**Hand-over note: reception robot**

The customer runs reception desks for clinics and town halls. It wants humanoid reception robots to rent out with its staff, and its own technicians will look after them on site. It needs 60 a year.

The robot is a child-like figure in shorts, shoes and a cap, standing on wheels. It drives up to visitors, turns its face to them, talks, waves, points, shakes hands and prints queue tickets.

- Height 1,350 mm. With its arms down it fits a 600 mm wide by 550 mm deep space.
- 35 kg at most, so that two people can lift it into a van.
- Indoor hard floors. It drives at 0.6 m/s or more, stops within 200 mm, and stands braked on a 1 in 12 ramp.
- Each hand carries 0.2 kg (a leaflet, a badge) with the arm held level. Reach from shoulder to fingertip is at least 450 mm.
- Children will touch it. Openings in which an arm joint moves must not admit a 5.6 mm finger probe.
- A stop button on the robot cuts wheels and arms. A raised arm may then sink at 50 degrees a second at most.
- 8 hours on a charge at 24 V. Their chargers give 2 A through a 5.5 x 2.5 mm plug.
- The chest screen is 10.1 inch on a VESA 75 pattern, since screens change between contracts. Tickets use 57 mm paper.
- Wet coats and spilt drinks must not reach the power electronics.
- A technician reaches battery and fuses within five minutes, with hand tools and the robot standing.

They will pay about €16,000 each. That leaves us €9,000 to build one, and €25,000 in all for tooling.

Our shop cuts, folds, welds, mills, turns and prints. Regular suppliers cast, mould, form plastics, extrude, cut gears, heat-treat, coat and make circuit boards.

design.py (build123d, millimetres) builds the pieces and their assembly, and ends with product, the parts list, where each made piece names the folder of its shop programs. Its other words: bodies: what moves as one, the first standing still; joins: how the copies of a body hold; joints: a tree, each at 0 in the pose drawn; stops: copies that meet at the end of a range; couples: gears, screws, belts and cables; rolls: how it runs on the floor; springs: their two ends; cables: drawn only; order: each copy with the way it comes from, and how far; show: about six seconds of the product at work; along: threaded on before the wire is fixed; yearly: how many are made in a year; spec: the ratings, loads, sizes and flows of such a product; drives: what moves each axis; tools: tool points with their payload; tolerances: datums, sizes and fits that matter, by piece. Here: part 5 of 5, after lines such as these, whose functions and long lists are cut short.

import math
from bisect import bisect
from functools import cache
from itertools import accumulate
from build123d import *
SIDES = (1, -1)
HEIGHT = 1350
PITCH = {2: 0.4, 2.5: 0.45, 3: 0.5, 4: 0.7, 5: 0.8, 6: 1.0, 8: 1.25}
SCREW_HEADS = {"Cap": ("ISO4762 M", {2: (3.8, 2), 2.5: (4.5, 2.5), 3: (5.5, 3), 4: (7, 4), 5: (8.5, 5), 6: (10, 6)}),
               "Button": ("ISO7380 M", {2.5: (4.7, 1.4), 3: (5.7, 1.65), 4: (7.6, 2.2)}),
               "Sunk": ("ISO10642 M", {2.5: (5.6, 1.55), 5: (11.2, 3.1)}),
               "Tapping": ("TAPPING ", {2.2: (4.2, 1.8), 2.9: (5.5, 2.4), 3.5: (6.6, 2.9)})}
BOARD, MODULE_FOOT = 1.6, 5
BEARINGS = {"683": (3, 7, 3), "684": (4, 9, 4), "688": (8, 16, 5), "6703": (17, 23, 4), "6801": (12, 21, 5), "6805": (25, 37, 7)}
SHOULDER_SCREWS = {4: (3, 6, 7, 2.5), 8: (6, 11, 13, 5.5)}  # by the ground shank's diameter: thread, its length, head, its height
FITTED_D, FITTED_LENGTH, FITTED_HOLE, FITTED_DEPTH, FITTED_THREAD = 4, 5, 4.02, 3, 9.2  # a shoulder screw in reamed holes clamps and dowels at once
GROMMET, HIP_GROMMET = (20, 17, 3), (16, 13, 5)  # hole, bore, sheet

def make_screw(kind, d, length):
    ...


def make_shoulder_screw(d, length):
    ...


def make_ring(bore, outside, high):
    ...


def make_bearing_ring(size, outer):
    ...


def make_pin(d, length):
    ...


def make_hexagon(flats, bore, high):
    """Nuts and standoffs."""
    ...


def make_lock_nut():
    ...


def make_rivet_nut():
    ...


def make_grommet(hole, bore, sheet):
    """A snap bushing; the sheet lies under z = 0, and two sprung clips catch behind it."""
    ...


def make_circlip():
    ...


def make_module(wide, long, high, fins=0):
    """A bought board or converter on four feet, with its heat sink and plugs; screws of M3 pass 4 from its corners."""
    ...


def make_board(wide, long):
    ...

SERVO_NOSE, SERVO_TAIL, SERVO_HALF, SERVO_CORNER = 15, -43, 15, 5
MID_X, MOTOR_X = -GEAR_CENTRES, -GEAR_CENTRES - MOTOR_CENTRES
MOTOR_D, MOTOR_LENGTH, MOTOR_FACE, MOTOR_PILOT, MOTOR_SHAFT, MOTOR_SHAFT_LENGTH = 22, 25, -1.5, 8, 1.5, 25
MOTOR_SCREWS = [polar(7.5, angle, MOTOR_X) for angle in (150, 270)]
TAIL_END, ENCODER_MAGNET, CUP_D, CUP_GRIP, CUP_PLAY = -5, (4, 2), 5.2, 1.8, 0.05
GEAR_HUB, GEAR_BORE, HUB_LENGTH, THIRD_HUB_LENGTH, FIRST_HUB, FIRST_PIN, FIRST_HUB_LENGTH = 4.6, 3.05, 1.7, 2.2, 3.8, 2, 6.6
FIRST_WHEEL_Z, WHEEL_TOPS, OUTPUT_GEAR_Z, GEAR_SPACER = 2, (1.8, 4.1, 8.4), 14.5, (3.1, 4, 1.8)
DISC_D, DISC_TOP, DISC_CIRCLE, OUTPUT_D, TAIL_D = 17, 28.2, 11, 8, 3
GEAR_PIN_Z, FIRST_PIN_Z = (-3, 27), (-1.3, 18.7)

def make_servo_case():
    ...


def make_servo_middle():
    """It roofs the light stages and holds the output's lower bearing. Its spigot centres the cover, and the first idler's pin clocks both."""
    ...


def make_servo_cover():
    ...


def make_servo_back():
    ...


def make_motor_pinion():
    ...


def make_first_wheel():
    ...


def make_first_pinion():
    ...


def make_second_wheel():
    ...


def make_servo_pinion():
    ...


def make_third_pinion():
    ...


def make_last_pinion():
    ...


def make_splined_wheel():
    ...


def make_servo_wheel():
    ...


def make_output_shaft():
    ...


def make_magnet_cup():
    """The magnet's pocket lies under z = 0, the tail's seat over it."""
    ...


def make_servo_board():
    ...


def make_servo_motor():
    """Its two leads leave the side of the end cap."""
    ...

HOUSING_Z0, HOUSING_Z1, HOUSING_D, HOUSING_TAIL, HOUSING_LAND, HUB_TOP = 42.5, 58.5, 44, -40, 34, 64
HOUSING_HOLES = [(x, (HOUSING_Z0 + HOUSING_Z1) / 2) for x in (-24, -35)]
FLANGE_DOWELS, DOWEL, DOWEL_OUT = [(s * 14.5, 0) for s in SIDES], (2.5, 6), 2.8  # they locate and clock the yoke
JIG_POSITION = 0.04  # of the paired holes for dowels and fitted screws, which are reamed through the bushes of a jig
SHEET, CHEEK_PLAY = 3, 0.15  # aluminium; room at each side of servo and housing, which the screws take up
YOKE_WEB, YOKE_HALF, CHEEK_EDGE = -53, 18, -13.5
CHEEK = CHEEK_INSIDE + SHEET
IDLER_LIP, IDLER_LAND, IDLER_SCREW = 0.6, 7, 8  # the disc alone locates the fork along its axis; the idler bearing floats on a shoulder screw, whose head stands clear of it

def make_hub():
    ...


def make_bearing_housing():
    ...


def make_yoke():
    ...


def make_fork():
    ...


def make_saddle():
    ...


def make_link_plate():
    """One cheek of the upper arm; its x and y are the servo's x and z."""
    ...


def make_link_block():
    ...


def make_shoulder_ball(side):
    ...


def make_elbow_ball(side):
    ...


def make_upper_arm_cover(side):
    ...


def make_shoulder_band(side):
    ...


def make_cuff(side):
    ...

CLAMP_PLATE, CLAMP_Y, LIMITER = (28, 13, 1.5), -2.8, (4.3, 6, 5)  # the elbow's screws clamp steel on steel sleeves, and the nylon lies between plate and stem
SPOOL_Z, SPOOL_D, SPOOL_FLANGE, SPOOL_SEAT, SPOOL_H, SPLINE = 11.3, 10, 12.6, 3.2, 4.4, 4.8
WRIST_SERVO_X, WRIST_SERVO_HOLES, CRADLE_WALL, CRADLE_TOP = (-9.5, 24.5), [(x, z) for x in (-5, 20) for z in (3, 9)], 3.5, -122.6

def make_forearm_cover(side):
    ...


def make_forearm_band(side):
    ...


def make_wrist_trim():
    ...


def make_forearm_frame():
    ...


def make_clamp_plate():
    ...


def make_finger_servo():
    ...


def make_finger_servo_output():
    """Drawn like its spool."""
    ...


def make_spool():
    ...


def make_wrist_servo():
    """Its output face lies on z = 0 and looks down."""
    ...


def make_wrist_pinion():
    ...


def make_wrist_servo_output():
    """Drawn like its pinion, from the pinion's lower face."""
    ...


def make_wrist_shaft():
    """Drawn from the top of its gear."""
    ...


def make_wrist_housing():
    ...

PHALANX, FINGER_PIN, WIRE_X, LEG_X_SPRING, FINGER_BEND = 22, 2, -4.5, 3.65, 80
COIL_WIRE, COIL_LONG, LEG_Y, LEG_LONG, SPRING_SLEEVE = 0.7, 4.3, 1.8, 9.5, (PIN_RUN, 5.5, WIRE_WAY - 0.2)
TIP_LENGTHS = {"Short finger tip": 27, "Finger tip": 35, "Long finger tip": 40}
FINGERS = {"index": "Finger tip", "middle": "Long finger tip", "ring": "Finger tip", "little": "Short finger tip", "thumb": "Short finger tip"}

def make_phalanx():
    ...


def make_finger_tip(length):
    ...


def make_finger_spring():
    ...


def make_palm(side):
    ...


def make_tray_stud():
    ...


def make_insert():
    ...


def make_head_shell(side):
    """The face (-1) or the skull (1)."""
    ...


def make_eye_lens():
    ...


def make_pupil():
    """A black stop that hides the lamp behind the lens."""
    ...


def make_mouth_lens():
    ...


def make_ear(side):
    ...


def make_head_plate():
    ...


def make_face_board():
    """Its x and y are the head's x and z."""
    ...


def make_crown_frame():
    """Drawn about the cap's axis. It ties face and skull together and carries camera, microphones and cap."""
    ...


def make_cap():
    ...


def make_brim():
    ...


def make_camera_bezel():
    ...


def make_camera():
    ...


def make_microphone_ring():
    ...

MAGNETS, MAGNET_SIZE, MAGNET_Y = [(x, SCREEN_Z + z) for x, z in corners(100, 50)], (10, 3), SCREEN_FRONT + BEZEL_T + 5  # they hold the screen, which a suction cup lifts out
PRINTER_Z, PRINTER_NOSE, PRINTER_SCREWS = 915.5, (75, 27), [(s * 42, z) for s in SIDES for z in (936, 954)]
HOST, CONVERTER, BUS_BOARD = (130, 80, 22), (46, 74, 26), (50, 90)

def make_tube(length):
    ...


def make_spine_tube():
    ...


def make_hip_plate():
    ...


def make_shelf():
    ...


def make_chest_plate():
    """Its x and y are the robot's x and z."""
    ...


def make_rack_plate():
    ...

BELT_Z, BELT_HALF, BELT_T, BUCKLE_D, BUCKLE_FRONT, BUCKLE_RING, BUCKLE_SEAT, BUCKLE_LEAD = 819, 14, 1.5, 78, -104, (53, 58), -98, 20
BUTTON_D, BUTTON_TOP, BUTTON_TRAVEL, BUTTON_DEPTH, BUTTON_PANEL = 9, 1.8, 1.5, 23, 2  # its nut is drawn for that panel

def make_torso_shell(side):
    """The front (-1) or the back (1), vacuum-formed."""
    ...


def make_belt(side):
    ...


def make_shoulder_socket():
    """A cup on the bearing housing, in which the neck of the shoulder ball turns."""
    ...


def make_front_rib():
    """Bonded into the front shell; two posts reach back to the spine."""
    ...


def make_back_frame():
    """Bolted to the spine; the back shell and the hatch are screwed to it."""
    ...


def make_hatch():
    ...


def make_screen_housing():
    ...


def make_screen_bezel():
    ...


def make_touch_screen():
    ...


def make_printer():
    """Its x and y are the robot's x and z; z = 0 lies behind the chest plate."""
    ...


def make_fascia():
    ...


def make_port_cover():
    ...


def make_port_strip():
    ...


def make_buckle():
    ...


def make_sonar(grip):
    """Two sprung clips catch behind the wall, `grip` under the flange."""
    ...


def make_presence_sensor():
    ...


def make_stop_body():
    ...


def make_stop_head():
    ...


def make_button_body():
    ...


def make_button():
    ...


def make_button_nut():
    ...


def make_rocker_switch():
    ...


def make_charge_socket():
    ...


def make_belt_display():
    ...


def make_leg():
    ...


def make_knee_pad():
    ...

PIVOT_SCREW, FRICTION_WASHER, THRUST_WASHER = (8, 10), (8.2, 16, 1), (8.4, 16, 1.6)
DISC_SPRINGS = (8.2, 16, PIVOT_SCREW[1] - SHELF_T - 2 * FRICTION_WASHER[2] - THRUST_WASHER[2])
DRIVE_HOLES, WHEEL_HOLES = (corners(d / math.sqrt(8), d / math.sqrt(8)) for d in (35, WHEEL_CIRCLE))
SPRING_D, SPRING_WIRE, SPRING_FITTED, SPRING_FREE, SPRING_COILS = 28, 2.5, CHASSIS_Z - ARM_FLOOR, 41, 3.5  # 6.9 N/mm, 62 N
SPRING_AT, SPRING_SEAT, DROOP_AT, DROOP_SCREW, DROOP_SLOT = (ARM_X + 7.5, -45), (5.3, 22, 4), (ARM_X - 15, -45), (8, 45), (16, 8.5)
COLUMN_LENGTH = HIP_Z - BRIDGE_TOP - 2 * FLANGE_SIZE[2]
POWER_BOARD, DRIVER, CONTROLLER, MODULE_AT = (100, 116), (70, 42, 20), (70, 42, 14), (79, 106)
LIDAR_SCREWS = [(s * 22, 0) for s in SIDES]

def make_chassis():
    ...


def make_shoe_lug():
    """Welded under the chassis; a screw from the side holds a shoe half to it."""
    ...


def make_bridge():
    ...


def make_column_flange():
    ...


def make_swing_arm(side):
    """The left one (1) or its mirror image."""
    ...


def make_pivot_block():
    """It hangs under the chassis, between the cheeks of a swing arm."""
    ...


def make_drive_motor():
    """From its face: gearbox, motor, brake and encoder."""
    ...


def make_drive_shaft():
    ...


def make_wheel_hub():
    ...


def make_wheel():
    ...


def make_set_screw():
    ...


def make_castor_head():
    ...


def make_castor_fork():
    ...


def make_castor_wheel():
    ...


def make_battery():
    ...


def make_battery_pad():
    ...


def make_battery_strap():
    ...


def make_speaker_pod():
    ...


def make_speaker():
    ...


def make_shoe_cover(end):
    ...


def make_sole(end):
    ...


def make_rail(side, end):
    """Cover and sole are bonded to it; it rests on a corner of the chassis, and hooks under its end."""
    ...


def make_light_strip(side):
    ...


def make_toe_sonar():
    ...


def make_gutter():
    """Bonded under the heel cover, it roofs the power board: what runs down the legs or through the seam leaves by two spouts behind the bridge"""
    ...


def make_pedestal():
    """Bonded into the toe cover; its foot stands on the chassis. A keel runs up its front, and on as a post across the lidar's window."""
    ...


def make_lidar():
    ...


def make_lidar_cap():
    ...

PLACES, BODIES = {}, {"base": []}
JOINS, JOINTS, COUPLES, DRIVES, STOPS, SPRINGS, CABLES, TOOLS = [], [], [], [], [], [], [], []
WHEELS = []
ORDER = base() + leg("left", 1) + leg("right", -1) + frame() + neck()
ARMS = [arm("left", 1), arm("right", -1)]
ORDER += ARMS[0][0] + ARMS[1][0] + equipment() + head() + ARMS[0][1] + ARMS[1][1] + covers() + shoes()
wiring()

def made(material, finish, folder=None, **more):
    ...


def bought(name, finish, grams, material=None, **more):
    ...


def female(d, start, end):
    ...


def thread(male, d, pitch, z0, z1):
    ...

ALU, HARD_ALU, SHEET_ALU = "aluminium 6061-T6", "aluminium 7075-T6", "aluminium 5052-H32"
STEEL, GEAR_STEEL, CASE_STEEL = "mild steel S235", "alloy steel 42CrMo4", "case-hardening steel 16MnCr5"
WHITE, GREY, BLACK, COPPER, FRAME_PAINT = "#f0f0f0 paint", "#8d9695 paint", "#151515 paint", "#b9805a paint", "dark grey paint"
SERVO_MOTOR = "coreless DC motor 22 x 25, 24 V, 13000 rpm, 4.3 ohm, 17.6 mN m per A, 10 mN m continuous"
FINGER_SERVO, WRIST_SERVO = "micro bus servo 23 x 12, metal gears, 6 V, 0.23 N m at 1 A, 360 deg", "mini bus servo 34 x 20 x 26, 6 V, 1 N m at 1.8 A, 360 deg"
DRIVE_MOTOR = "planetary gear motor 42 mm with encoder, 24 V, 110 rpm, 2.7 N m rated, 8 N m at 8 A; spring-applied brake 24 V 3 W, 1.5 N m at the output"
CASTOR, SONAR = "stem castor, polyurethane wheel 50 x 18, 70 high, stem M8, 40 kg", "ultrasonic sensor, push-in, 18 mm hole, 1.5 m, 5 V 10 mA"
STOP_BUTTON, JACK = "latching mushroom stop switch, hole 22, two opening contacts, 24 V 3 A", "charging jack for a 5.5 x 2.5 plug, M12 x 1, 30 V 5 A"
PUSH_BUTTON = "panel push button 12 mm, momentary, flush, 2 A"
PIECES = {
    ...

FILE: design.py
    "Servo motor": bought(SERVO_MOTOR, "steel", 50, "steel", threads=[female(2, (x - MOTOR_X, y, 0), (x - MOTOR_X, y, -3)) for x, y in MOTOR_SCREWS]),
    "Servo motor shaft": bought(SERVO_MOTOR, "steel", 0.35, "steel"),
    "Gear pin": bought("hardened dowel pin 3 m6 x 30, steel, ISO 8734", "steel", 1.65, "steel"), "First pin": bought("hardened dowel pin 2 m6 x 20, steel, ISO 8734", "steel", 0.5, "steel"),
    **{f"Shoulder screw {d}x{length}": bought(f"socket shoulder screw, ground shank {d} x {length}, M{SHOULDER_SCREWS[d][0]}", "blackened steel", grams, "steel",
                                              threads=[thread(True, SHOULDER_SCREWS[d][0], PITCH[SHOULDER_SCREWS[d][0]], -length, -length - SHOULDER_SCREWS[d][1])])
       for d, length, grams in ((FITTED_D, FITTED_LENGTH, 1.5), (FITTED_D, IDLER_SCREW, 1.8), (*PIVOT_SCREW, 11), (*DROOP_SCREW, 25))},
    "Hub dowel": {"bought": "ISO2338 2.5x6"}, "Clamp plate": made("stainless steel 304", "steel"), "Limiter sleeve": bought("spacer sleeve 4.3 x 6 x 5, steel", "zinc steel", 0.54, "steel"),
    "Encoder magnet": {"bought": "MAGNET 4x2"},  # magnetised across its diameter
    "Gear spacer": bought("spacer sleeve 3.1 x 4 x 1.8, brass", "brass", 0.08, "brass"),
    "Hub": made(ALU, "aluminium"), "Bearing housing": made(ALU, "aluminium"), "Fork": made(HARD_ALU, "aluminium"), "Link block": made(ALU, "aluminium"),
    **{name: made(SHEET_ALU, "aluminium") for name in ("Yoke", "Saddle", "Link plate")},
    "Circlip": bought("shaft circlip DIN 471 25 x 1.2, groove 23.9 x 1.3", "blackened spring steel", 1.9, "spring steel"),
    **{f"{name} {letter}": made("PA12", WHITE) for name in ("Shoulder ball", "Elbow ball", "Upper arm cover", "Forearm cover") for letter in "AB"},
    **{f"{name} {letter}": made("ABS", COPPER) for name in ("Shoulder band", "Cuff") for letter in "AB"}, **{f"Forearm band {letter}": made("rubber EPDM", "#b9805a plastic") for letter in "AB"},
    "Wrist trim": made("ABS", COPPER), "Shoulder socket": made("ABS", WHITE),
    **{name: made("PA12", "white plastic") for name in ("Forearm frame", "Spool", "Left palm", "Right palm", "Phalanx", *TIP_LENGTHS)},
    "Wrist housing": made(ALU, "aluminium"), "Wrist shaft": made(HARD_ALU, "aluminium"), "Wrist pinion": made("brass C360", "brass"),
    "Finger servo": bought(FINGER_SERVO, "black plastic", 12.5, "pa6"), "Finger servo output": bought(FINGER_SERVO, "brass", 0.7, "brass", threads=[female(2, (0, 0, SPOOL_SEAT), (0, 0, -1.3))]),
    "Wrist servo": bought(WRIST_SERVO, "black plastic", 23, "pa6", threads=[female(2, (x, 10, z), (x, 5, z)) for x, z in WRIST_SERVO_HOLES]),
    "Wrist servo output": bought(WRIST_SERVO, "steel", 2, "steel", threads=[female(3, (0, 0, 0), (0, 0, 7))]),
    **{name: bought(f"coiled spring pin ISO 8750 2 x {length}, stainless", "steel", grams, "stainless steel") for name, length, grams in (("Finger pin", 12, 0.2), ("Knuckle pin", 26, 0.45))},
    "Insert": {"bought": "INSERT M4x6"},
    "Finger spring": bought("torsion spring, wire 0.7, 8 across, 5 coils, legs 9.5, FREE 20", "steel", 0.4, "spring steel", flexible=True),
    "Spring sleeve": bought("spacer sleeve 2.3 x 5.5 x 4.5, nylon", "white plastic", 0.1, "pa6"),
    "Tray stud": bought("knurled thumb screw DIN 464 M4 x 6, with collar", "steel", 8, "stainless steel", threads=[{"male": True, "d": 4, "pitch": 0.7, "from": [0, 0, 0], "to": [0, 0, -6]}]),
    "Face": made("PA12", WHITE), "Skull": made("PA12", WHITE), "Head plate": made(SHEET_ALU, "aluminium"), "Crown frame": made("PA12", "black plastic"),
    "Cap": made("PC", "#151515 plastic"), "Camera bezel": made("ABS", BLACK), **{name: made("ABS", COPPER) for name in ("Brim", "Left ear", "Right ear")},
    "Eye lens": made("resin", "#4a86e0 plastic"), "Pupil": made("resin", "#0c0c0c plastic"), "Mouth lens": made("resin", "#f01414 plastic"), "Buckle ring": made("resin", "#4d5df0 plastic"),
    **{name: made("FR4", "green") for name in ("Face board", "Bus board", "Power board")},
    "Camera": bought("USB camera module 32 x 32, 2 megapixel, M12 lens, 5 V 0.2 A", "black plastic", 9),
    "Microphone ring": bought("six-microphone ring array 70 mm, USB, 5 V 0.2 A", "green", 14),
    **{name: made(STEEL, FRAME_PAINT) for name in ("Hip plate", "Spine tube", "Shelf", "Chest plate", "Column", "Column flange", "Chassis", "Shoe lug", "Bridge", "Left swing arm", "Right swing arm", "Battery strap")},
    "Rack plate": made(SHEET_ALU, "aluminium"), "Pivot block": made(ALU, "aluminium"), "Wheel hub": made(ALU, "aluminium"), "Wheel spring": made("spring steel", "zinc steel"),
    "Spring seat": bought("spacer disc 5.3 x 22 x 4, aluminium", "aluminium", 3.9, "aluminium"),
    "Torso front": made("ABS", WHITE), "Torso back": made("ABS", WHITE), "Front belt": made("PC", "#151515 plastic"), "Back belt": made("PC", "#151515 plastic"),
    **{name: made("ABS", WHITE) for name in ("Hatch", "Screen housing", "Fascia", "Port cover")}, "Buckle": made("ABS", BLACK), "Screen bezel": made("acrylic", "#151515 plastic"),
    **{name: made("PA12", "white plastic") for name in ("Front rib", "Back frame", "Speaker pod", "Gutter", *(f"{side} {end} rail" for side in ("Left", "Right") for end in ("toe", "heel")))},
    "Leg": made("HDPE", "#8d9695 plastic"), **{name: made("ABS", GREY) for name in ("Knee pad", "Pedestal", "Lidar cap")},

    **{f"{name} cover": made("ABS", GREY) for name in ("Toe", "Heel")}, **{f"{name} sole": made("PC", "#151515 plastic") for name in ("Toe", "Heel")},
    "Rivet nut": bought("blind rivet nut M5, flat head, sheet 3-5.5, steel", "zinc steel", 2.2, "zinc steel", threads=[female(5, (0, 0, -9), (0, 0, -14.5))]),
    "Grommet": bought("nylon snap bushing for a 20 mm hole, bore 17, panel to 3.2", "black plastic", 0.9, "pa6"),
    "Hip grommet": bought("nylon snap bushing for a 16 mm hole, bore 13, panel to 5.2", "black plastic", 0.8, "pa6"),
    "Battery pad": bought("self-adhesive EPDM foam strip 25 x 3, 180 long", "black rubber", 2, "foam"), "Screen magnet": {"bought": "MAGNET 10x3"},
    "Touch screen": bought("10.1 inch touch screen module 1366 x 768 with a steel back, 12 V 0.5 A", "#5d7195 plastic", 330, "steel"),
    "Belt display": bought("round display module 52 mm with LED backlight, 5 V 0.15 A", "#1c1a20 plastic", 20),
    "Printer": bought("thermal ticket printer, 12 V 2 A; its front pulls out as a drawer for a 57 x 25 roll", "#dcdce0 plastic", 260, threads=[female(3, (x, z, 0), (x, z, -7)) for x, z in PRINTER_SCREWS]),
    "Port strip": bought("panel USB hub, 3 x USB A, 5 V", "black plastic", 10),
    "Host computer": bought("quad-core 1.8 GHz board computer, 2 GB, Wi-Fi, 3.3 V serial port, 2 x 5 W amplifier, 9 to 30 V 12 W", "green", 170),
    "Converter 12 V": bought("DC converter 24 V to 12 V 5 A, current-limited", "aluminium", 80), "Converter 6 V": bought("DC converter 24 V to 6 V 15 A", "aluminium", 110),
    "Motor driver": bought("dual motor driver 24 V 2 x 10 A", "black anodised aluminium", 60), "Chassis controller": bought("chassis controller, 7 sonar, 2 encoder and 5 analogue inputs, 2 outputs, 24 V 2 W", "green", 35),
    "Board spacer": bought("spacer sleeve 3.2 x 6 x 5, nylon", "white plastic", 0.12, "pa6"),
    "Hip sonar": bought(SONAR + ", clips for 3", "#f0f0f0 plastic", 7), "Knee sonar": bought(SONAR + ", clips for 9", "#8d9695 plastic", 7), "Rear sonar": bought(SONAR + ", clips for 4", "#8d9695 plastic", 7),
    "Toe sonar": bought("ultrasonic ranging module, two 12.5 mm transducers, 5 V 15 mA", "aluminium", 7), "Presence sensor": bought("infrared presence sensor, 12 mm hole, 5 V 1 mA", "black plastic", 2.5),
    "Stop body": bought(STOP_BUTTON, "yellow plastic", 31, "pa6", threads=[thread(True, 22, 1.5, -0.5, -22)]), "Stop head": bought(STOP_BUTTON, "red plastic", 14, "pa6"),
    "Stop nut": bought(STOP_BUTTON, "grey plastic", 2.5, "pa6", threads=[thread(False, 22, 1.5, 0, 6)]),
    "Button body": bought(PUSH_BUTTON, "steel", 5, "stainless steel", threads=[thread(True, 12, 0.75, 0, -12)]), "Button": bought(PUSH_BUTTON, "steel", 0.8, "stainless steel"),
    "Button nut": bought(PUSH_BUTTON, "nickel", 1.1, "brass", threads=[thread(False, 12, 0.75, -BUTTON_PANEL, -BUTTON_PANEL - 3)]),
    "Rocker switch": bought("round rocker switch, hole 20, 24 V 16 A", "black plastic", 6, "pa6"),
    "Charge socket": bought(JACK, "black plastic", 2.6, "pa6", threads=[thread(True, 12, 1, 0, -14)]), "Charge socket nut": bought(JACK, "nickel", 2, "brass", threads=[thread(False, 12, 1, 0, 4)]),
    "Drive motor": bought(DRIVE_MOTOR, "steel", 760, "steel", threads=[female(4, (x, y, 0), (x, y, -8)) for x, y in DRIVE_HOLES]), "Drive shaft": bought(DRIVE_MOTOR, "steel", 13, "steel"),
    "Wheel": bought("drive wheel 125 x 32, non-slip rubber tyre on a nylon centre, 4 holes on 38, 60 kg", "black rubber", 290, "pa6"),
    "Castor head": bought(CASTOR, "zinc steel", 34, "steel", threads=[thread(True, 8, 1.25, 0, 15)]), "Castor fork": bought(CASTOR, "blackened steel", 57, "steel"),
    "Castor wheel": bought(CASTOR, "black rubber", 32, "polyurethane"), "Castor nut": {"bought": "ISO7040 M8"}, "Set screw": {"bought": "ISO4026 M5x8"},
    "Friction washer": bought("friction washer 8.2 x 16 x 1, moulded brake lining, friction 0.3", "#4a4038 plastic", 0.3, "bakelite"), "Thrust washer": {"bought": "ISO7089 M8"},
    "Disc springs": bought("four disc springs DIN 2093 B, 16 x 8.2 x 0.6, 410 N, in series, 4.2 high when free", "blackened spring steel", 2.8, "spring steel"),
    "Battery": bought("lithium-ion battery 24 V 15 Ah in a hard ABS case, with protection board and thermistor, 40 A", "#2a56a8 plastic", 2200, "ABS"),
    "Speaker": bought("speaker, 52 mm square frame, 4 ohm 5 W", "black paper", 106),
    "Lidar": bought("lidar 360 deg, 25 m, 72 x 38, 5 V 0.5 A", "#141414 plastic", 190, threads=[female(3, (x, y, 0), (x, y, 7)) for x, y in LIDAR_SCREWS]),
    **{f"{name} light strip": bought("self-adhesive LED strip in a red PVC sleeve 10 mm, 24 V 3 W", "#4a1c20 plastic", 9, "PVC") for name in ("Left", "Right")},
}
PIECES.update({f"Bearing {size} {ring} ring": {"bought": f"BEARING {size}"} for size in BEARINGS for ring in ("outer", "inner")})
PIECES.update({f"Bearing 6703 {ring} ring": bought("deep groove ball bearing 6703 ZZ, 17 x 23 x 4", "steel", grams, "steel") for ring, grams in (("outer", 2.6), ("inner", 1.5))})
PIECES.update({name: {"bought": SCREW_HEADS[name.split()[0]][0] + name.split()[-1].lstrip("M")} for name in PLACES if name.split()[0] in SCREW_HEADS and " screw " in name})
PIECES = {name: {"folder": name.lower().replace(" ", "_"), **PIECES[name]} if "bought" not in PIECES[name] else PIECES[name] for name in PLACES}


def copies(name, piece):
    return [place * piece for place in PLACES[name]]


if __name__ == "__main__":
    assembly = Compound(children=[
        *copies("Chassis", make_chassis()),  # Chassis
        *copies("Castor head", make_castor_head()),  # Castor head
        *copies("Castor fork", make_castor_fork()),  # Castor fork
        *copies("Castor wheel", make_castor_wheel()),  # Castor wheel
        *copies("Castor nut", make_lock_nut()),  # Castor nut
        *copies("Shoe lug", make_shoe_lug()),  # Shoe lug
        *copies("Left swing arm", make_swing_arm(1)),  # Left swing arm
        *copies("Right swing arm", make_swing_arm(-1)),  # Right swing arm
        *copies("Spring seat", make_ring(*SPRING_SEAT)),  # Spring seat
        *copies("Drive motor", make_drive_motor()),  # Drive motor
        *copies("Drive shaft", make_drive_shaft()),  # Drive shaft
        *copies("Pivot block", make_pivot_block()),  # Pivot block
        *copies("Friction washer", make_ring(*FRICTION_WASHER)),  # Friction washer
        *copies("Thrust washer", make_ring(*THRUST_WASHER)),  # Thrust washer
        *copies("Disc springs", make_ring(*DISC_SPRINGS)),  # Disc springs
        *copies("Wheel", make_wheel()),  # Wheel
        *copies("Wheel spring", make_ring(SPRING_D - 2 * SPRING_WIRE, SPRING_D, SPRING_FITTED)),  # Wheel spring
        *copies("Wheel hub", make_wheel_hub()),  # Wheel hub
        *copies("Set screw", make_set_screw()),  # Set screw
        *copies("Bridge", make_bridge()),  # Bridge
        *copies("Grommet", make_grommet(*GROMMET)),  # Grommet
        *copies("Column flange", make_column_flange()),  # Column flange
        *copies("Column", make_tube(COLUMN_LENGTH)),  # Column
        *copies("Board spacer", make_ring(3.2, 6, MODULE_FOOT)),  # Board spacer
        *copies("Power board", make_board(*POWER_BOARD)),  # Power board
        *copies("Motor driver", make_module(*DRIVER, 8)),  # Motor driver
        *copies("Chassis controller", make_module(*CONTROLLER)),  # Chassis controller
        *copies("Battery", make_battery()),  # Battery
        *copies("Battery strap", make_battery_strap()),  # Battery strap
        *copies("Battery pad", make_battery_pad()),  # Battery pad
        *copies("Speaker pod", make_speaker_pod()),  # Speaker pod
        *copies("Speaker", make_speaker()),  # Speaker
        *copies("Leg", make_leg()),  # Leg
        *copies("Knee pad", make_knee_pad()),  # Knee pad
        *copies("Knee sonar", make_sonar(9.5)),  # Knee sonar
        *copies("Rear sonar", make_sonar(4.9)),  # Rear sonar
        *copies("Rivet nut", make_rivet_nut()),  # Rivet nut
        *copies("Hip plate", make_hip_plate()),  # Hip plate
        *copies("Shelf", make_shelf()),  # Shelf
        *copies("Chest plate", make_chest_plate()),  # Chest plate
        *copies("Spine tube", make_spine_tube()),  # Spine tube
        *copies("Hip grommet", make_grommet(*HIP_GROMMET)),  # Hip grommet
        *copies("Saddle", make_saddle()),  # Saddle
        *copies("Bearing housing", make_bearing_housing()),  # Bearing housing
        *copies("Hub", make_hub()),  # Hub
        *copies("Circlip", make_circlip()),  # Circlip
        *copies("Servo case", make_servo_case()),  # Servo case
        *copies("Servo middle", make_servo_middle()),  # Servo middle
        *copies("Servo cover", make_servo_cover()),  # Servo cover
        *copies("Servo back", make_servo_back()),  # Servo back
        *copies("Servo motor", make_servo_motor()),  # Servo motor
        *copies("Servo motor shaft", make_pin(MOTOR_SHAFT, MOTOR_SHAFT_LENGTH)),  # Servo motor shaft
        *copies("Motor pinion", make_motor_pinion()),  # Motor pinion
        *copies("Servo wheel", make_servo_wheel()),  # Servo wheel
        *copies("Servo pinion", make_servo_pinion()),  # Servo pinion
        *copies("Splined wheel", make_splined_wheel()),  # Splined wheel
        *copies("Last pinion", make_last_pinion()),  # Last pinion
        *copies("First pinion", make_first_pinion()),  # First pinion
        *copies("First wheel", make_first_wheel()),  # First wheel
        *copies("Second wheel", make_second_wheel()),  # Second wheel
        *copies("Third pinion", make_third_pinion()),  # Third pinion
        *copies("Output shaft", make_output_shaft()),  # Output shaft
        *copies("Gear pin", make_pin(TAIL_D, GEAR_PIN_Z[1] - GEAR_PIN_Z[0])),  # Gear pin
        *copies("First pin", make_pin(FIRST_PIN, FIRST_PIN_Z[1] - FIRST_PIN_Z[0])),  # First pin
        *copies("Hub dowel", make_pin(*DOWEL)),  # Hub dowel
        *copies("Gear spacer", make_ring(*GEAR_SPACER)),  # Gear spacer
        *copies("Magnet cup", make_magnet_cup()),  # Magnet cup
        *copies("Encoder magnet", make_pin(*ENCODER_MAGNET)),  # Encoder magnet
        *copies("Servo board", make_servo_board()),  # Servo board
        *copies("Shoulder socket", make_shoulder_socket()),  # Shoulder socket
        *copies("Link block", make_link_block()),  # Link block
        *copies("Yoke", make_yoke()),  # Yoke
        *copies("Fork", make_fork()),  # Fork
        *copies("Link plate", make_link_plate()),  # Link plate
        *copies("Forearm frame", make_forearm_frame()),  # Forearm frame
        *copies("Limiter sleeve", make_ring(*LIMITER)),  # Limiter sleeve
        *copies("Clamp plate", make_clamp_plate()),  # Clamp plate
        *copies("Left palm", make_palm(1)),  # Left palm
        *copies("Knuckle pin", make_pin(FINGER_PIN, 26)),  # Knuckle pin
        *copies("Phalanx", make_phalanx()),  # Phalanx
        *copies("Finger tip", make_finger_tip(TIP_LENGTHS["Finger tip"])),  # Finger tip
        *copies("Finger pin", make_pin(FINGER_PIN, 12)),  # Finger pin
        *copies("Finger spring", make_finger_spring()),  # Finger spring
        *copies("Spring sleeve", make_ring(*SPRING_SLEEVE)),  # Spring sleeve
        *copies("Finger servo", make_finger_servo()),  # Finger servo
        *copies("Finger servo output", make_finger_servo_output()),  # Finger servo output
        *copies("Spool", make_spool()),  # Spool
        *copies("Long finger tip", make_finger_tip(TIP_LENGTHS["Long finger tip"])),  # Long finger tip
        *copies("Short finger tip", make_finger_tip(TIP_LENGTHS["Short finger tip"])),  # Short finger tip
        *copies("Wrist servo", make_wrist_servo()),  # Wrist servo
        *copies("Wrist servo output", make_wrist_servo_output()),  # Wrist servo output
        *copies("Wrist pinion", make_wrist_pinion()),  # Wrist pinion
        *copies("Wrist housing", make_wrist_housing()),  # Wrist housing
        *copies("Wrist shaft", make_wrist_shaft()),  # Wrist shaft
        *copies("Insert", make_insert()),  # Insert
        *copies("Forearm cover A", make_forearm_cover(-1)),  # Forearm cover A
        *copies("Forearm band A", make_forearm_band(-1)),  # Forearm band A
        *copies("Forearm cover B", make_forearm_cover(1)),  # Forearm cover B
        *copies("Forearm band B", make_forearm_band(1)),  # Forearm band B
        *copies("Wrist trim", make_wrist_trim()),  # Wrist trim
        *copies("Tray stud", make_tray_stud()),  # Tray stud
        *copies("Shoulder ball A", make_shoulder_ball(1)),  # Shoulder ball A
        *copies("Shoulder ball B", make_shoulder_ball(-1)),  # Shoulder ball B
        *copies("Elbow ball A", make_elbow_ball(1)),  # Elbow ball A
        *copies("Elbow ball B", make_elbow_ball(-1)),  # Elbow ball B
        *copies("Upper arm cover A", make_upper_arm_cover(-1)),  # Upper arm cover A
        *copies("Shoulder band A", make_shoulder_band(-1)),  # Shoulder band A
        *copies("Cuff A", make_cuff(-1)),  # Cuff A
        *copies("Upper arm cover B", make_upper_arm_cover(1)),  # Upper arm cover B
        *copies("Shoulder band B", make_shoulder_band(1)),  # Shoulder band B
        *copies("Cuff B", make_cuff(1)),  # Cuff B
        *copies("Right palm", make_palm(-1)),  # Right palm
        *copies("Rack plate", make_rack_plate()),  # Rack plate
        *copies("Host computer", make_module(*HOST, 8)),  # Host computer
        *copies("Bus board", make_board(*BUS_BOARD)),  # Bus board
        *copies("Converter 12 V", make_module(*CONVERTER, 5)),  # Converter 12 V
        *copies("Converter 6 V", make_module(*CONVERTER, 5)),  # Converter 6 V
        *copies("Back frame", make_back_frame()),  # Back frame
        *copies("Printer", make_printer()),  # Printer
        *copies("Head plate", make_head_plate()),  # Head plate
        *copies("Face", make_head_shell(-1)),  # Face
        *copies("Skull", make_head_shell(1)),  # Skull
        *copies("Mouth lens", make_mouth_lens()),  # Mouth lens
        *copies("Left ear", make_ear(1)),  # Left ear
        *copies("Right ear", make_ear(-1)),  # Right ear
        *copies("Eye lens", make_eye_lens()),  # Eye lens
        *copies("Pupil", make_pupil()),  # Pupil
        *copies("Face board", make_face_board()),  # Face board
        *copies("Crown frame", make_crown_frame()),  # Crown frame
        *copies("Cap", make_cap()),  # Cap
        *copies("Brim", make_brim()),  # Brim
        *copies("Camera bezel", make_camera_bezel()),  # Camera bezel
        *copies("Camera", make_camera()),  # Camera
        *copies("Microphone ring", make_microphone_ring()),  # Microphone ring
        *copies("Torso front", make_torso_shell(-1)),  # Torso front
        *copies("Torso back", make_torso_shell(1)),  # Torso back
        *copies("Front rib", make_front_rib()),  # Front rib
        *copies("Front belt", make_belt(-1)),  # Front belt
        *copies("Back belt", make_belt(1)),  # Back belt
        *copies("Buckle", make_buckle()),  # Buckle
        *copies("Fascia", make_fascia()),  # Fascia
        *copies("Screen housing", make_screen_housing()),  # Screen housing
        *copies("Buckle ring", make_ring(*BUCKLE_RING, BUCKLE_SEAT - BUCKLE_FRONT)),  # Buckle ring
        *copies("Belt display", make_belt_display()),  # Belt display
        *copies("Screen bezel", make_screen_bezel()),  # Screen bezel
        *copies("Touch screen", make_touch_screen()),  # Touch screen
        *copies("Port strip", make_port_strip()),  # Port strip
        *copies("Presence sensor", make_presence_sensor()),  # Presence sensor
        *copies("Hip sonar", make_sonar(3.8)),  # Hip sonar
        *copies("Screen magnet", make_pin(*MAGNET_SIZE)),  # Screen magnet
        *copies("Port cover", make_port_cover()),  # Port cover
        *copies("Hatch", make_hatch()),  # Hatch
        *copies("Rocker switch", make_rocker_switch()),  # Rocker switch
        *copies("Stop body", make_stop_body()),  # Stop body
        *copies("Stop head", make_stop_head()),  # Stop head
        *copies("Stop nut", make_ring(22, 29, 6)),  # Stop nut
        *copies("Button body", make_button_body()),  # Button body
        *copies("Button", make_button()),  # Button
        *copies("Button nut", make_button_nut()),  # Button nut
        *copies("Charge socket", make_charge_socket()),  # Charge socket
        *copies("Charge socket nut", make_hexagon(14, 12, 4)),  # Charge socket nut
        *copies("Heel cover", make_shoe_cover(1)),  # Heel cover
        *copies("Heel sole", make_sole(1)),  # Heel sole
        *copies("Left heel rail", make_rail(1, 1)),  # Left heel rail
        *copies("Right heel rail", make_rail(-1, 1)),  # Right heel rail
        *copies("Gutter", make_gutter()),  # Gutter
        *copies("Toe cover", make_shoe_cover(-1)),  # Toe cover
        *copies("Toe sole", make_sole(-1)),  # Toe sole
        *copies("Left toe rail", make_rail(1, -1)),  # Left toe rail
        *copies("Right toe rail", make_rail(-1, -1)),  # Right toe rail
        *copies("Left light strip", make_light_strip(1)),  # Left light strip
        *copies("Right light strip", make_light_strip(-1)),  # Right light strip
        *copies("Toe sonar", make_toe_sonar()),  # Toe sonar
        *copies("Lidar", make_lidar()),  # Lidar
        *copies("Lidar cap", make_lidar_cap()),  # Lidar cap
        *copies("Pedestal", make_pedestal()),  # Pedestal
        *copies("Bearing 6805 outer ring", make_bearing_ring("6805", True)),  # Bearing 6805 outer ring
        *copies("Bearing 6805 inner ring", make_bearing_ring("6805", False)),  # Bearing 6805 inner ring
        *copies("Bearing 683 outer ring", make_bearing_ring("683", True)),  # Bearing 683 outer ring
        *copies("Bearing 683 inner ring", make_bearing_ring("683", False)),  # Bearing 683 inner ring
        *copies("Bearing 688 outer ring", make_bearing_ring("688", True)),  # Bearing 688 outer ring
        *copies("Bearing 688 inner ring", make_bearing_ring("688", False)),  # Bearing 688 inner ring
        *copies("Bearing 6703 outer ring", make_bearing_ring("6703", True)),  # Bearing 6703 outer ring
        *copies("Bearing 6703 inner ring", make_bearing_ring("6703", False)),  # Bearing 6703 inner ring
        *copies("Bearing 684 outer ring", make_bearing_ring("684", True)),  # Bearing 684 outer ring
        *copies("Bearing 684 inner ring", make_bearing_ring("684", False)),  # Bearing 684 inner ring
        *copies("Bearing 6801 outer ring", make_bearing_ring("6801", True)),  # Bearing 6801 outer ring
        *copies("Bearing 6801 inner ring", make_bearing_ring("6801", False)),  # Bearing 6801 inner ring
        *copies("Button screw M2.5x6", make_screw("Button", 2.5, 6)),  # Button screw M2.5x6
        *copies("Button screw M3x6", make_screw("Button", 3, 6)),  # Button screw M3x6
        *copies("Button screw M3x8", make_screw("Button", 3, 8)),  # Button screw M3x8
        *copies("Button screw M4x12", make_screw("Button", 4, 12)),  # Button screw M4x12
        *copies("Button screw M4x16", make_screw("Button", 4, 16)),  # Button screw M4x16
        *copies("Button screw M4x8", make_screw("Button", 4, 8)),  # Button screw M4x8
        *copies("Cap screw M2.5x30", make_screw("Cap", 2.5, 30)),  # Cap screw M2.5x30
        *copies("Cap screw M2.5x8", make_screw("Cap", 2.5, 8)),  # Cap screw M2.5x8
        *copies("Cap screw M2x4", make_screw("Cap", 2, 4)),  # Cap screw M2x4
        *copies("Cap screw M2x5", make_screw("Cap", 2, 5)),  # Cap screw M2x5
        *copies("Cap screw M2x6", make_screw("Cap", 2, 6)),  # Cap screw M2x6
        *copies("Cap screw M2x8", make_screw("Cap", 2, 8)),  # Cap screw M2x8
        *copies("Cap screw M3x10", make_screw("Cap", 3, 10)),  # Cap screw M3x10
        *copies("Cap screw M3x40", make_screw("Cap", 3, 40)),  # Cap screw M3x40
        *copies("Cap screw M3x6", make_screw("Cap", 3, 6)),  # Cap screw M3x6
        *copies("Cap screw M3x8", make_screw("Cap", 3, 8)),  # Cap screw M3x8
        *copies("Cap screw M4x12", make_screw("Cap", 4, 12)),  # Cap screw M4x12
        *copies("Cap screw M4x14", make_screw("Cap", 4, 14)),  # Cap screw M4x14
        *copies("Cap screw M4x8", make_screw("Cap", 4, 8)),  # Cap screw M4x8
        *copies("Cap screw M5x10", make_screw("Cap", 5, 10)),  # Cap screw M5x10
        *copies("Cap screw M5x20", make_screw("Cap", 5, 20)),  # Cap screw M5x20
        *copies("Cap screw M5x8", make_screw("Cap", 5, 8)),  # Cap screw M5x8
        *copies("Sunk screw M2.5x12", make_screw("Sunk", 2.5, 12)),  # Sunk screw M2.5x12
        *copies("Sunk screw M5x12", make_screw("Sunk", 5, 12)),  # Sunk screw M5x12
        *copies("Shoulder screw 4x5", make_shoulder_screw(FITTED_D, FITTED_LENGTH)),  # Shoulder screw 4x5
        *copies("Shoulder screw 4x8", make_shoulder_screw(FITTED_D, IDLER_SCREW)),  # Shoulder screw 4x8
        *copies("Shoulder screw 8x10", make_shoulder_screw(*PIVOT_SCREW)),  # Shoulder screw 8x10
        *copies("Shoulder screw 8x45", make_shoulder_screw(*DROOP_SCREW)),  # Shoulder screw 8x45
        *copies("Tapping screw 2.2x6.5", make_screw("Tapping", 2.2, 6.5)),  # Tapping screw 2.2x6.5
        *copies("Tapping screw 2.2x8", make_screw("Tapping", 2.2, 8)),  # Tapping screw 2.2x8
        *copies("Tapping screw 2.9x19", make_screw("Tapping", 2.9, 19)),  # Tapping screw 2.9x19
        *copies("Tapping screw 2.9x9.5", make_screw("Tapping", 2.9, 9.5)),  # Tapping screw 2.9x9.5
        *copies("Tapping screw 3.5x13", make_screw("Tapping", 3.5, 13)),  # Tapping screw 3.5x13
    ])


def pose(name, **angles):
    return {f"{name} {joint.replace('_', ' ')}": angle for joint, angle in angles.items()}


def grip(name, angle, **others):
    return {f"{name} {finger}": others.get(finger, angle) for finger in FINGERS}


def jigged(points):
    return {"features": [{"at": list(point), "size": "H7", "position": JIG_POSITION} for point in points]}


TOLERANCES = {
    "Hub": jigged((x, y, HUB_TOP - 1) for x, y in FLANGE_DOWELS),
    "Yoke": jigged((YOKE_WEB + SHEET / 2, y, z) for z, y in FLANGE_DOWELS),
    "Bearing housing": jigged((x, s * (SERVO_HALF - 1), z) for x, z in HOUSING_HOLES for s in SIDES),
    "Saddle": jigged((x, s * (CHEEK - SHEET / 2), z) for x, z in HOUSING_HOLES for s in SIDES),
}

SHOW = [{"move": {"roll": 300, "neck yaw": -25, **pose("right", shoulder_pitch=40, arm_twist=90), **pose("left", shoulder_pitch=50, shoulder_roll=12, arm_twist=90)}, "seconds": 1.2},
        {"light": True, "move": {"neck pitch": 12, **pose("right", elbow=55, wrist=20), **grip("right", 35, thumb=8), **pose("left", shoulder_pitch=115, shoulder_roll=40, elbow=45, wrist=90)}, "seconds": 1.2},
        {"move": {"neck yaw": 30, "neck pitch": -10, **pose("right", elbow=30, shoulder_roll=12), **pose("left", shoulder_roll=10, elbow=70), **grip("left", 42, index=5, thumb=4)}, "seconds": 1.2},
        {"move": {"neck yaw": 0, "neck pitch": 0, **grip("right", 0), **grip("left", 0), **pose("right", elbow=0, wrist=0), **pose("left", shoulder_pitch=50, elbow=0, wrist=0)}, "seconds": 1.2},
        {"move": {**pose("right", shoulder_pitch=0, shoulder_roll=0, arm_twist=0), **pose("left", shoulder_pitch=0, shoulder_roll=0, arm_twist=0)}, "seconds": 1.2}]

product = {
    "name": "Humanoid reception robot",
    "yearly": 60,
    "pieces": PIECES,
    "bodies": BODIES,
    "joins": JOINS,
    "joints": JOINTS,
    "stops": STOPS,
    "couples": COUPLES,
    "springs": SPRINGS,
    # A level arm with its payload asks 3.9 N m of a shoulder, and 0.3 more to reach full speed in half a second.
    # Without power a relay on each servo board puts 66 ohm across its motor, which then drags with 2.9 N m per rad/s: a raised arm sinks at 40 degrees a second at most,
    # and a hand that moves it asks 2 N m of the gears at 20 degrees a second, and their peak only at 90.
    # Each servo reads its current and its temperature; it gives way when it is held, and lowers its limb before its winding is too hot. Past 70 degrees an elbow bends with 2 N m.
    # The wheels' brakes are on without power: with 48 N they stop the robot from 0.7 m/s in 0.15 m, and hold it on a ramp of 1 in 12 (25 N).
    "drives": DRIVES,
    "tools": TOOLS,
    "rolls": {"along": [0, -1, 0], "wheels": WHEELS},
    # Battery, 24 V 15 Ah, 40 A (8 h at 40 W), charged at 2 A through the hatch's jack -> power board (30 A main fuse; 5 A fuse for charging and for the rocker switch on the hatch).
    # 24 V logic rail, 3 A: host (which feeds belt display, ports, presence sensor, camera, microphones and speakers by its own leads, and sends data to screen and printer),
    #   chassis controller (lidar, seven ultrasonic sensors, light strips, wheel encoders) and the 12 V converter.
    # 12 V 5 A rail, from the logic rail: screen (0.5 A) and printer (2 A), each by its own lead of 0.5 mm2.
    # 24 V motor rail, behind two relays in series, one on each contact of the stop button. The first is latched by the start button, and the rail then fills through 10 ohm;
    #   the chassis controller closes the second once it is full. The controller reads both contacts, the latch and the voltage behind each relay by the signal lead:
    #   at a stop it and the host drop their commands, and a welded contact bars the next start.
    #   Two like XT30 outlets, each with a 15 A fuse and 2.5 mm2: motor driver (2 x 8 A peak, one lead to each wheel motor) and bus board (15 A peak).
    # Wheel brakes, 2 x 0.13 A, each by its own lead: from the latch, and switched by the controller. The release button on the hatch frees them while it is held, to push the robot.
    # Bus board, 24 V: five leads, each with a 3 A fuse, 0.25 mm2 and 3 A plugs, to two own servos (each with its driver and encoder, limited to 1.13 A): pitch and roll,
    #   and twist and elbow, of each arm, and the neck with the face board; and the 6 V converter (3.8 A peak) behind a 5 A fuse.
    # 6 V 15 A rail (13.6 A peak) -> bus board, by an XT60: a cable of seven cores to each hand, three such fused pairs and the bus, each pair to two servos (fingers 1 A, wrist 1.8 A).
    # Every lead has its own return. All servos share a one-wire 5 V bus from the bus board, which shifts the levels for the host's 3.3 V serial port.
    "cables": CABLES,
    "tolerances": TOLERANCES,
    "order": ORDER,
    "show": SHOW,
    "spec": {"grams": 31300, "size": [None, None, HEIGHT], "volts": 24, "run_hours": 8, "mates": [["Screen housing-1", "VESA 75"]]},
}
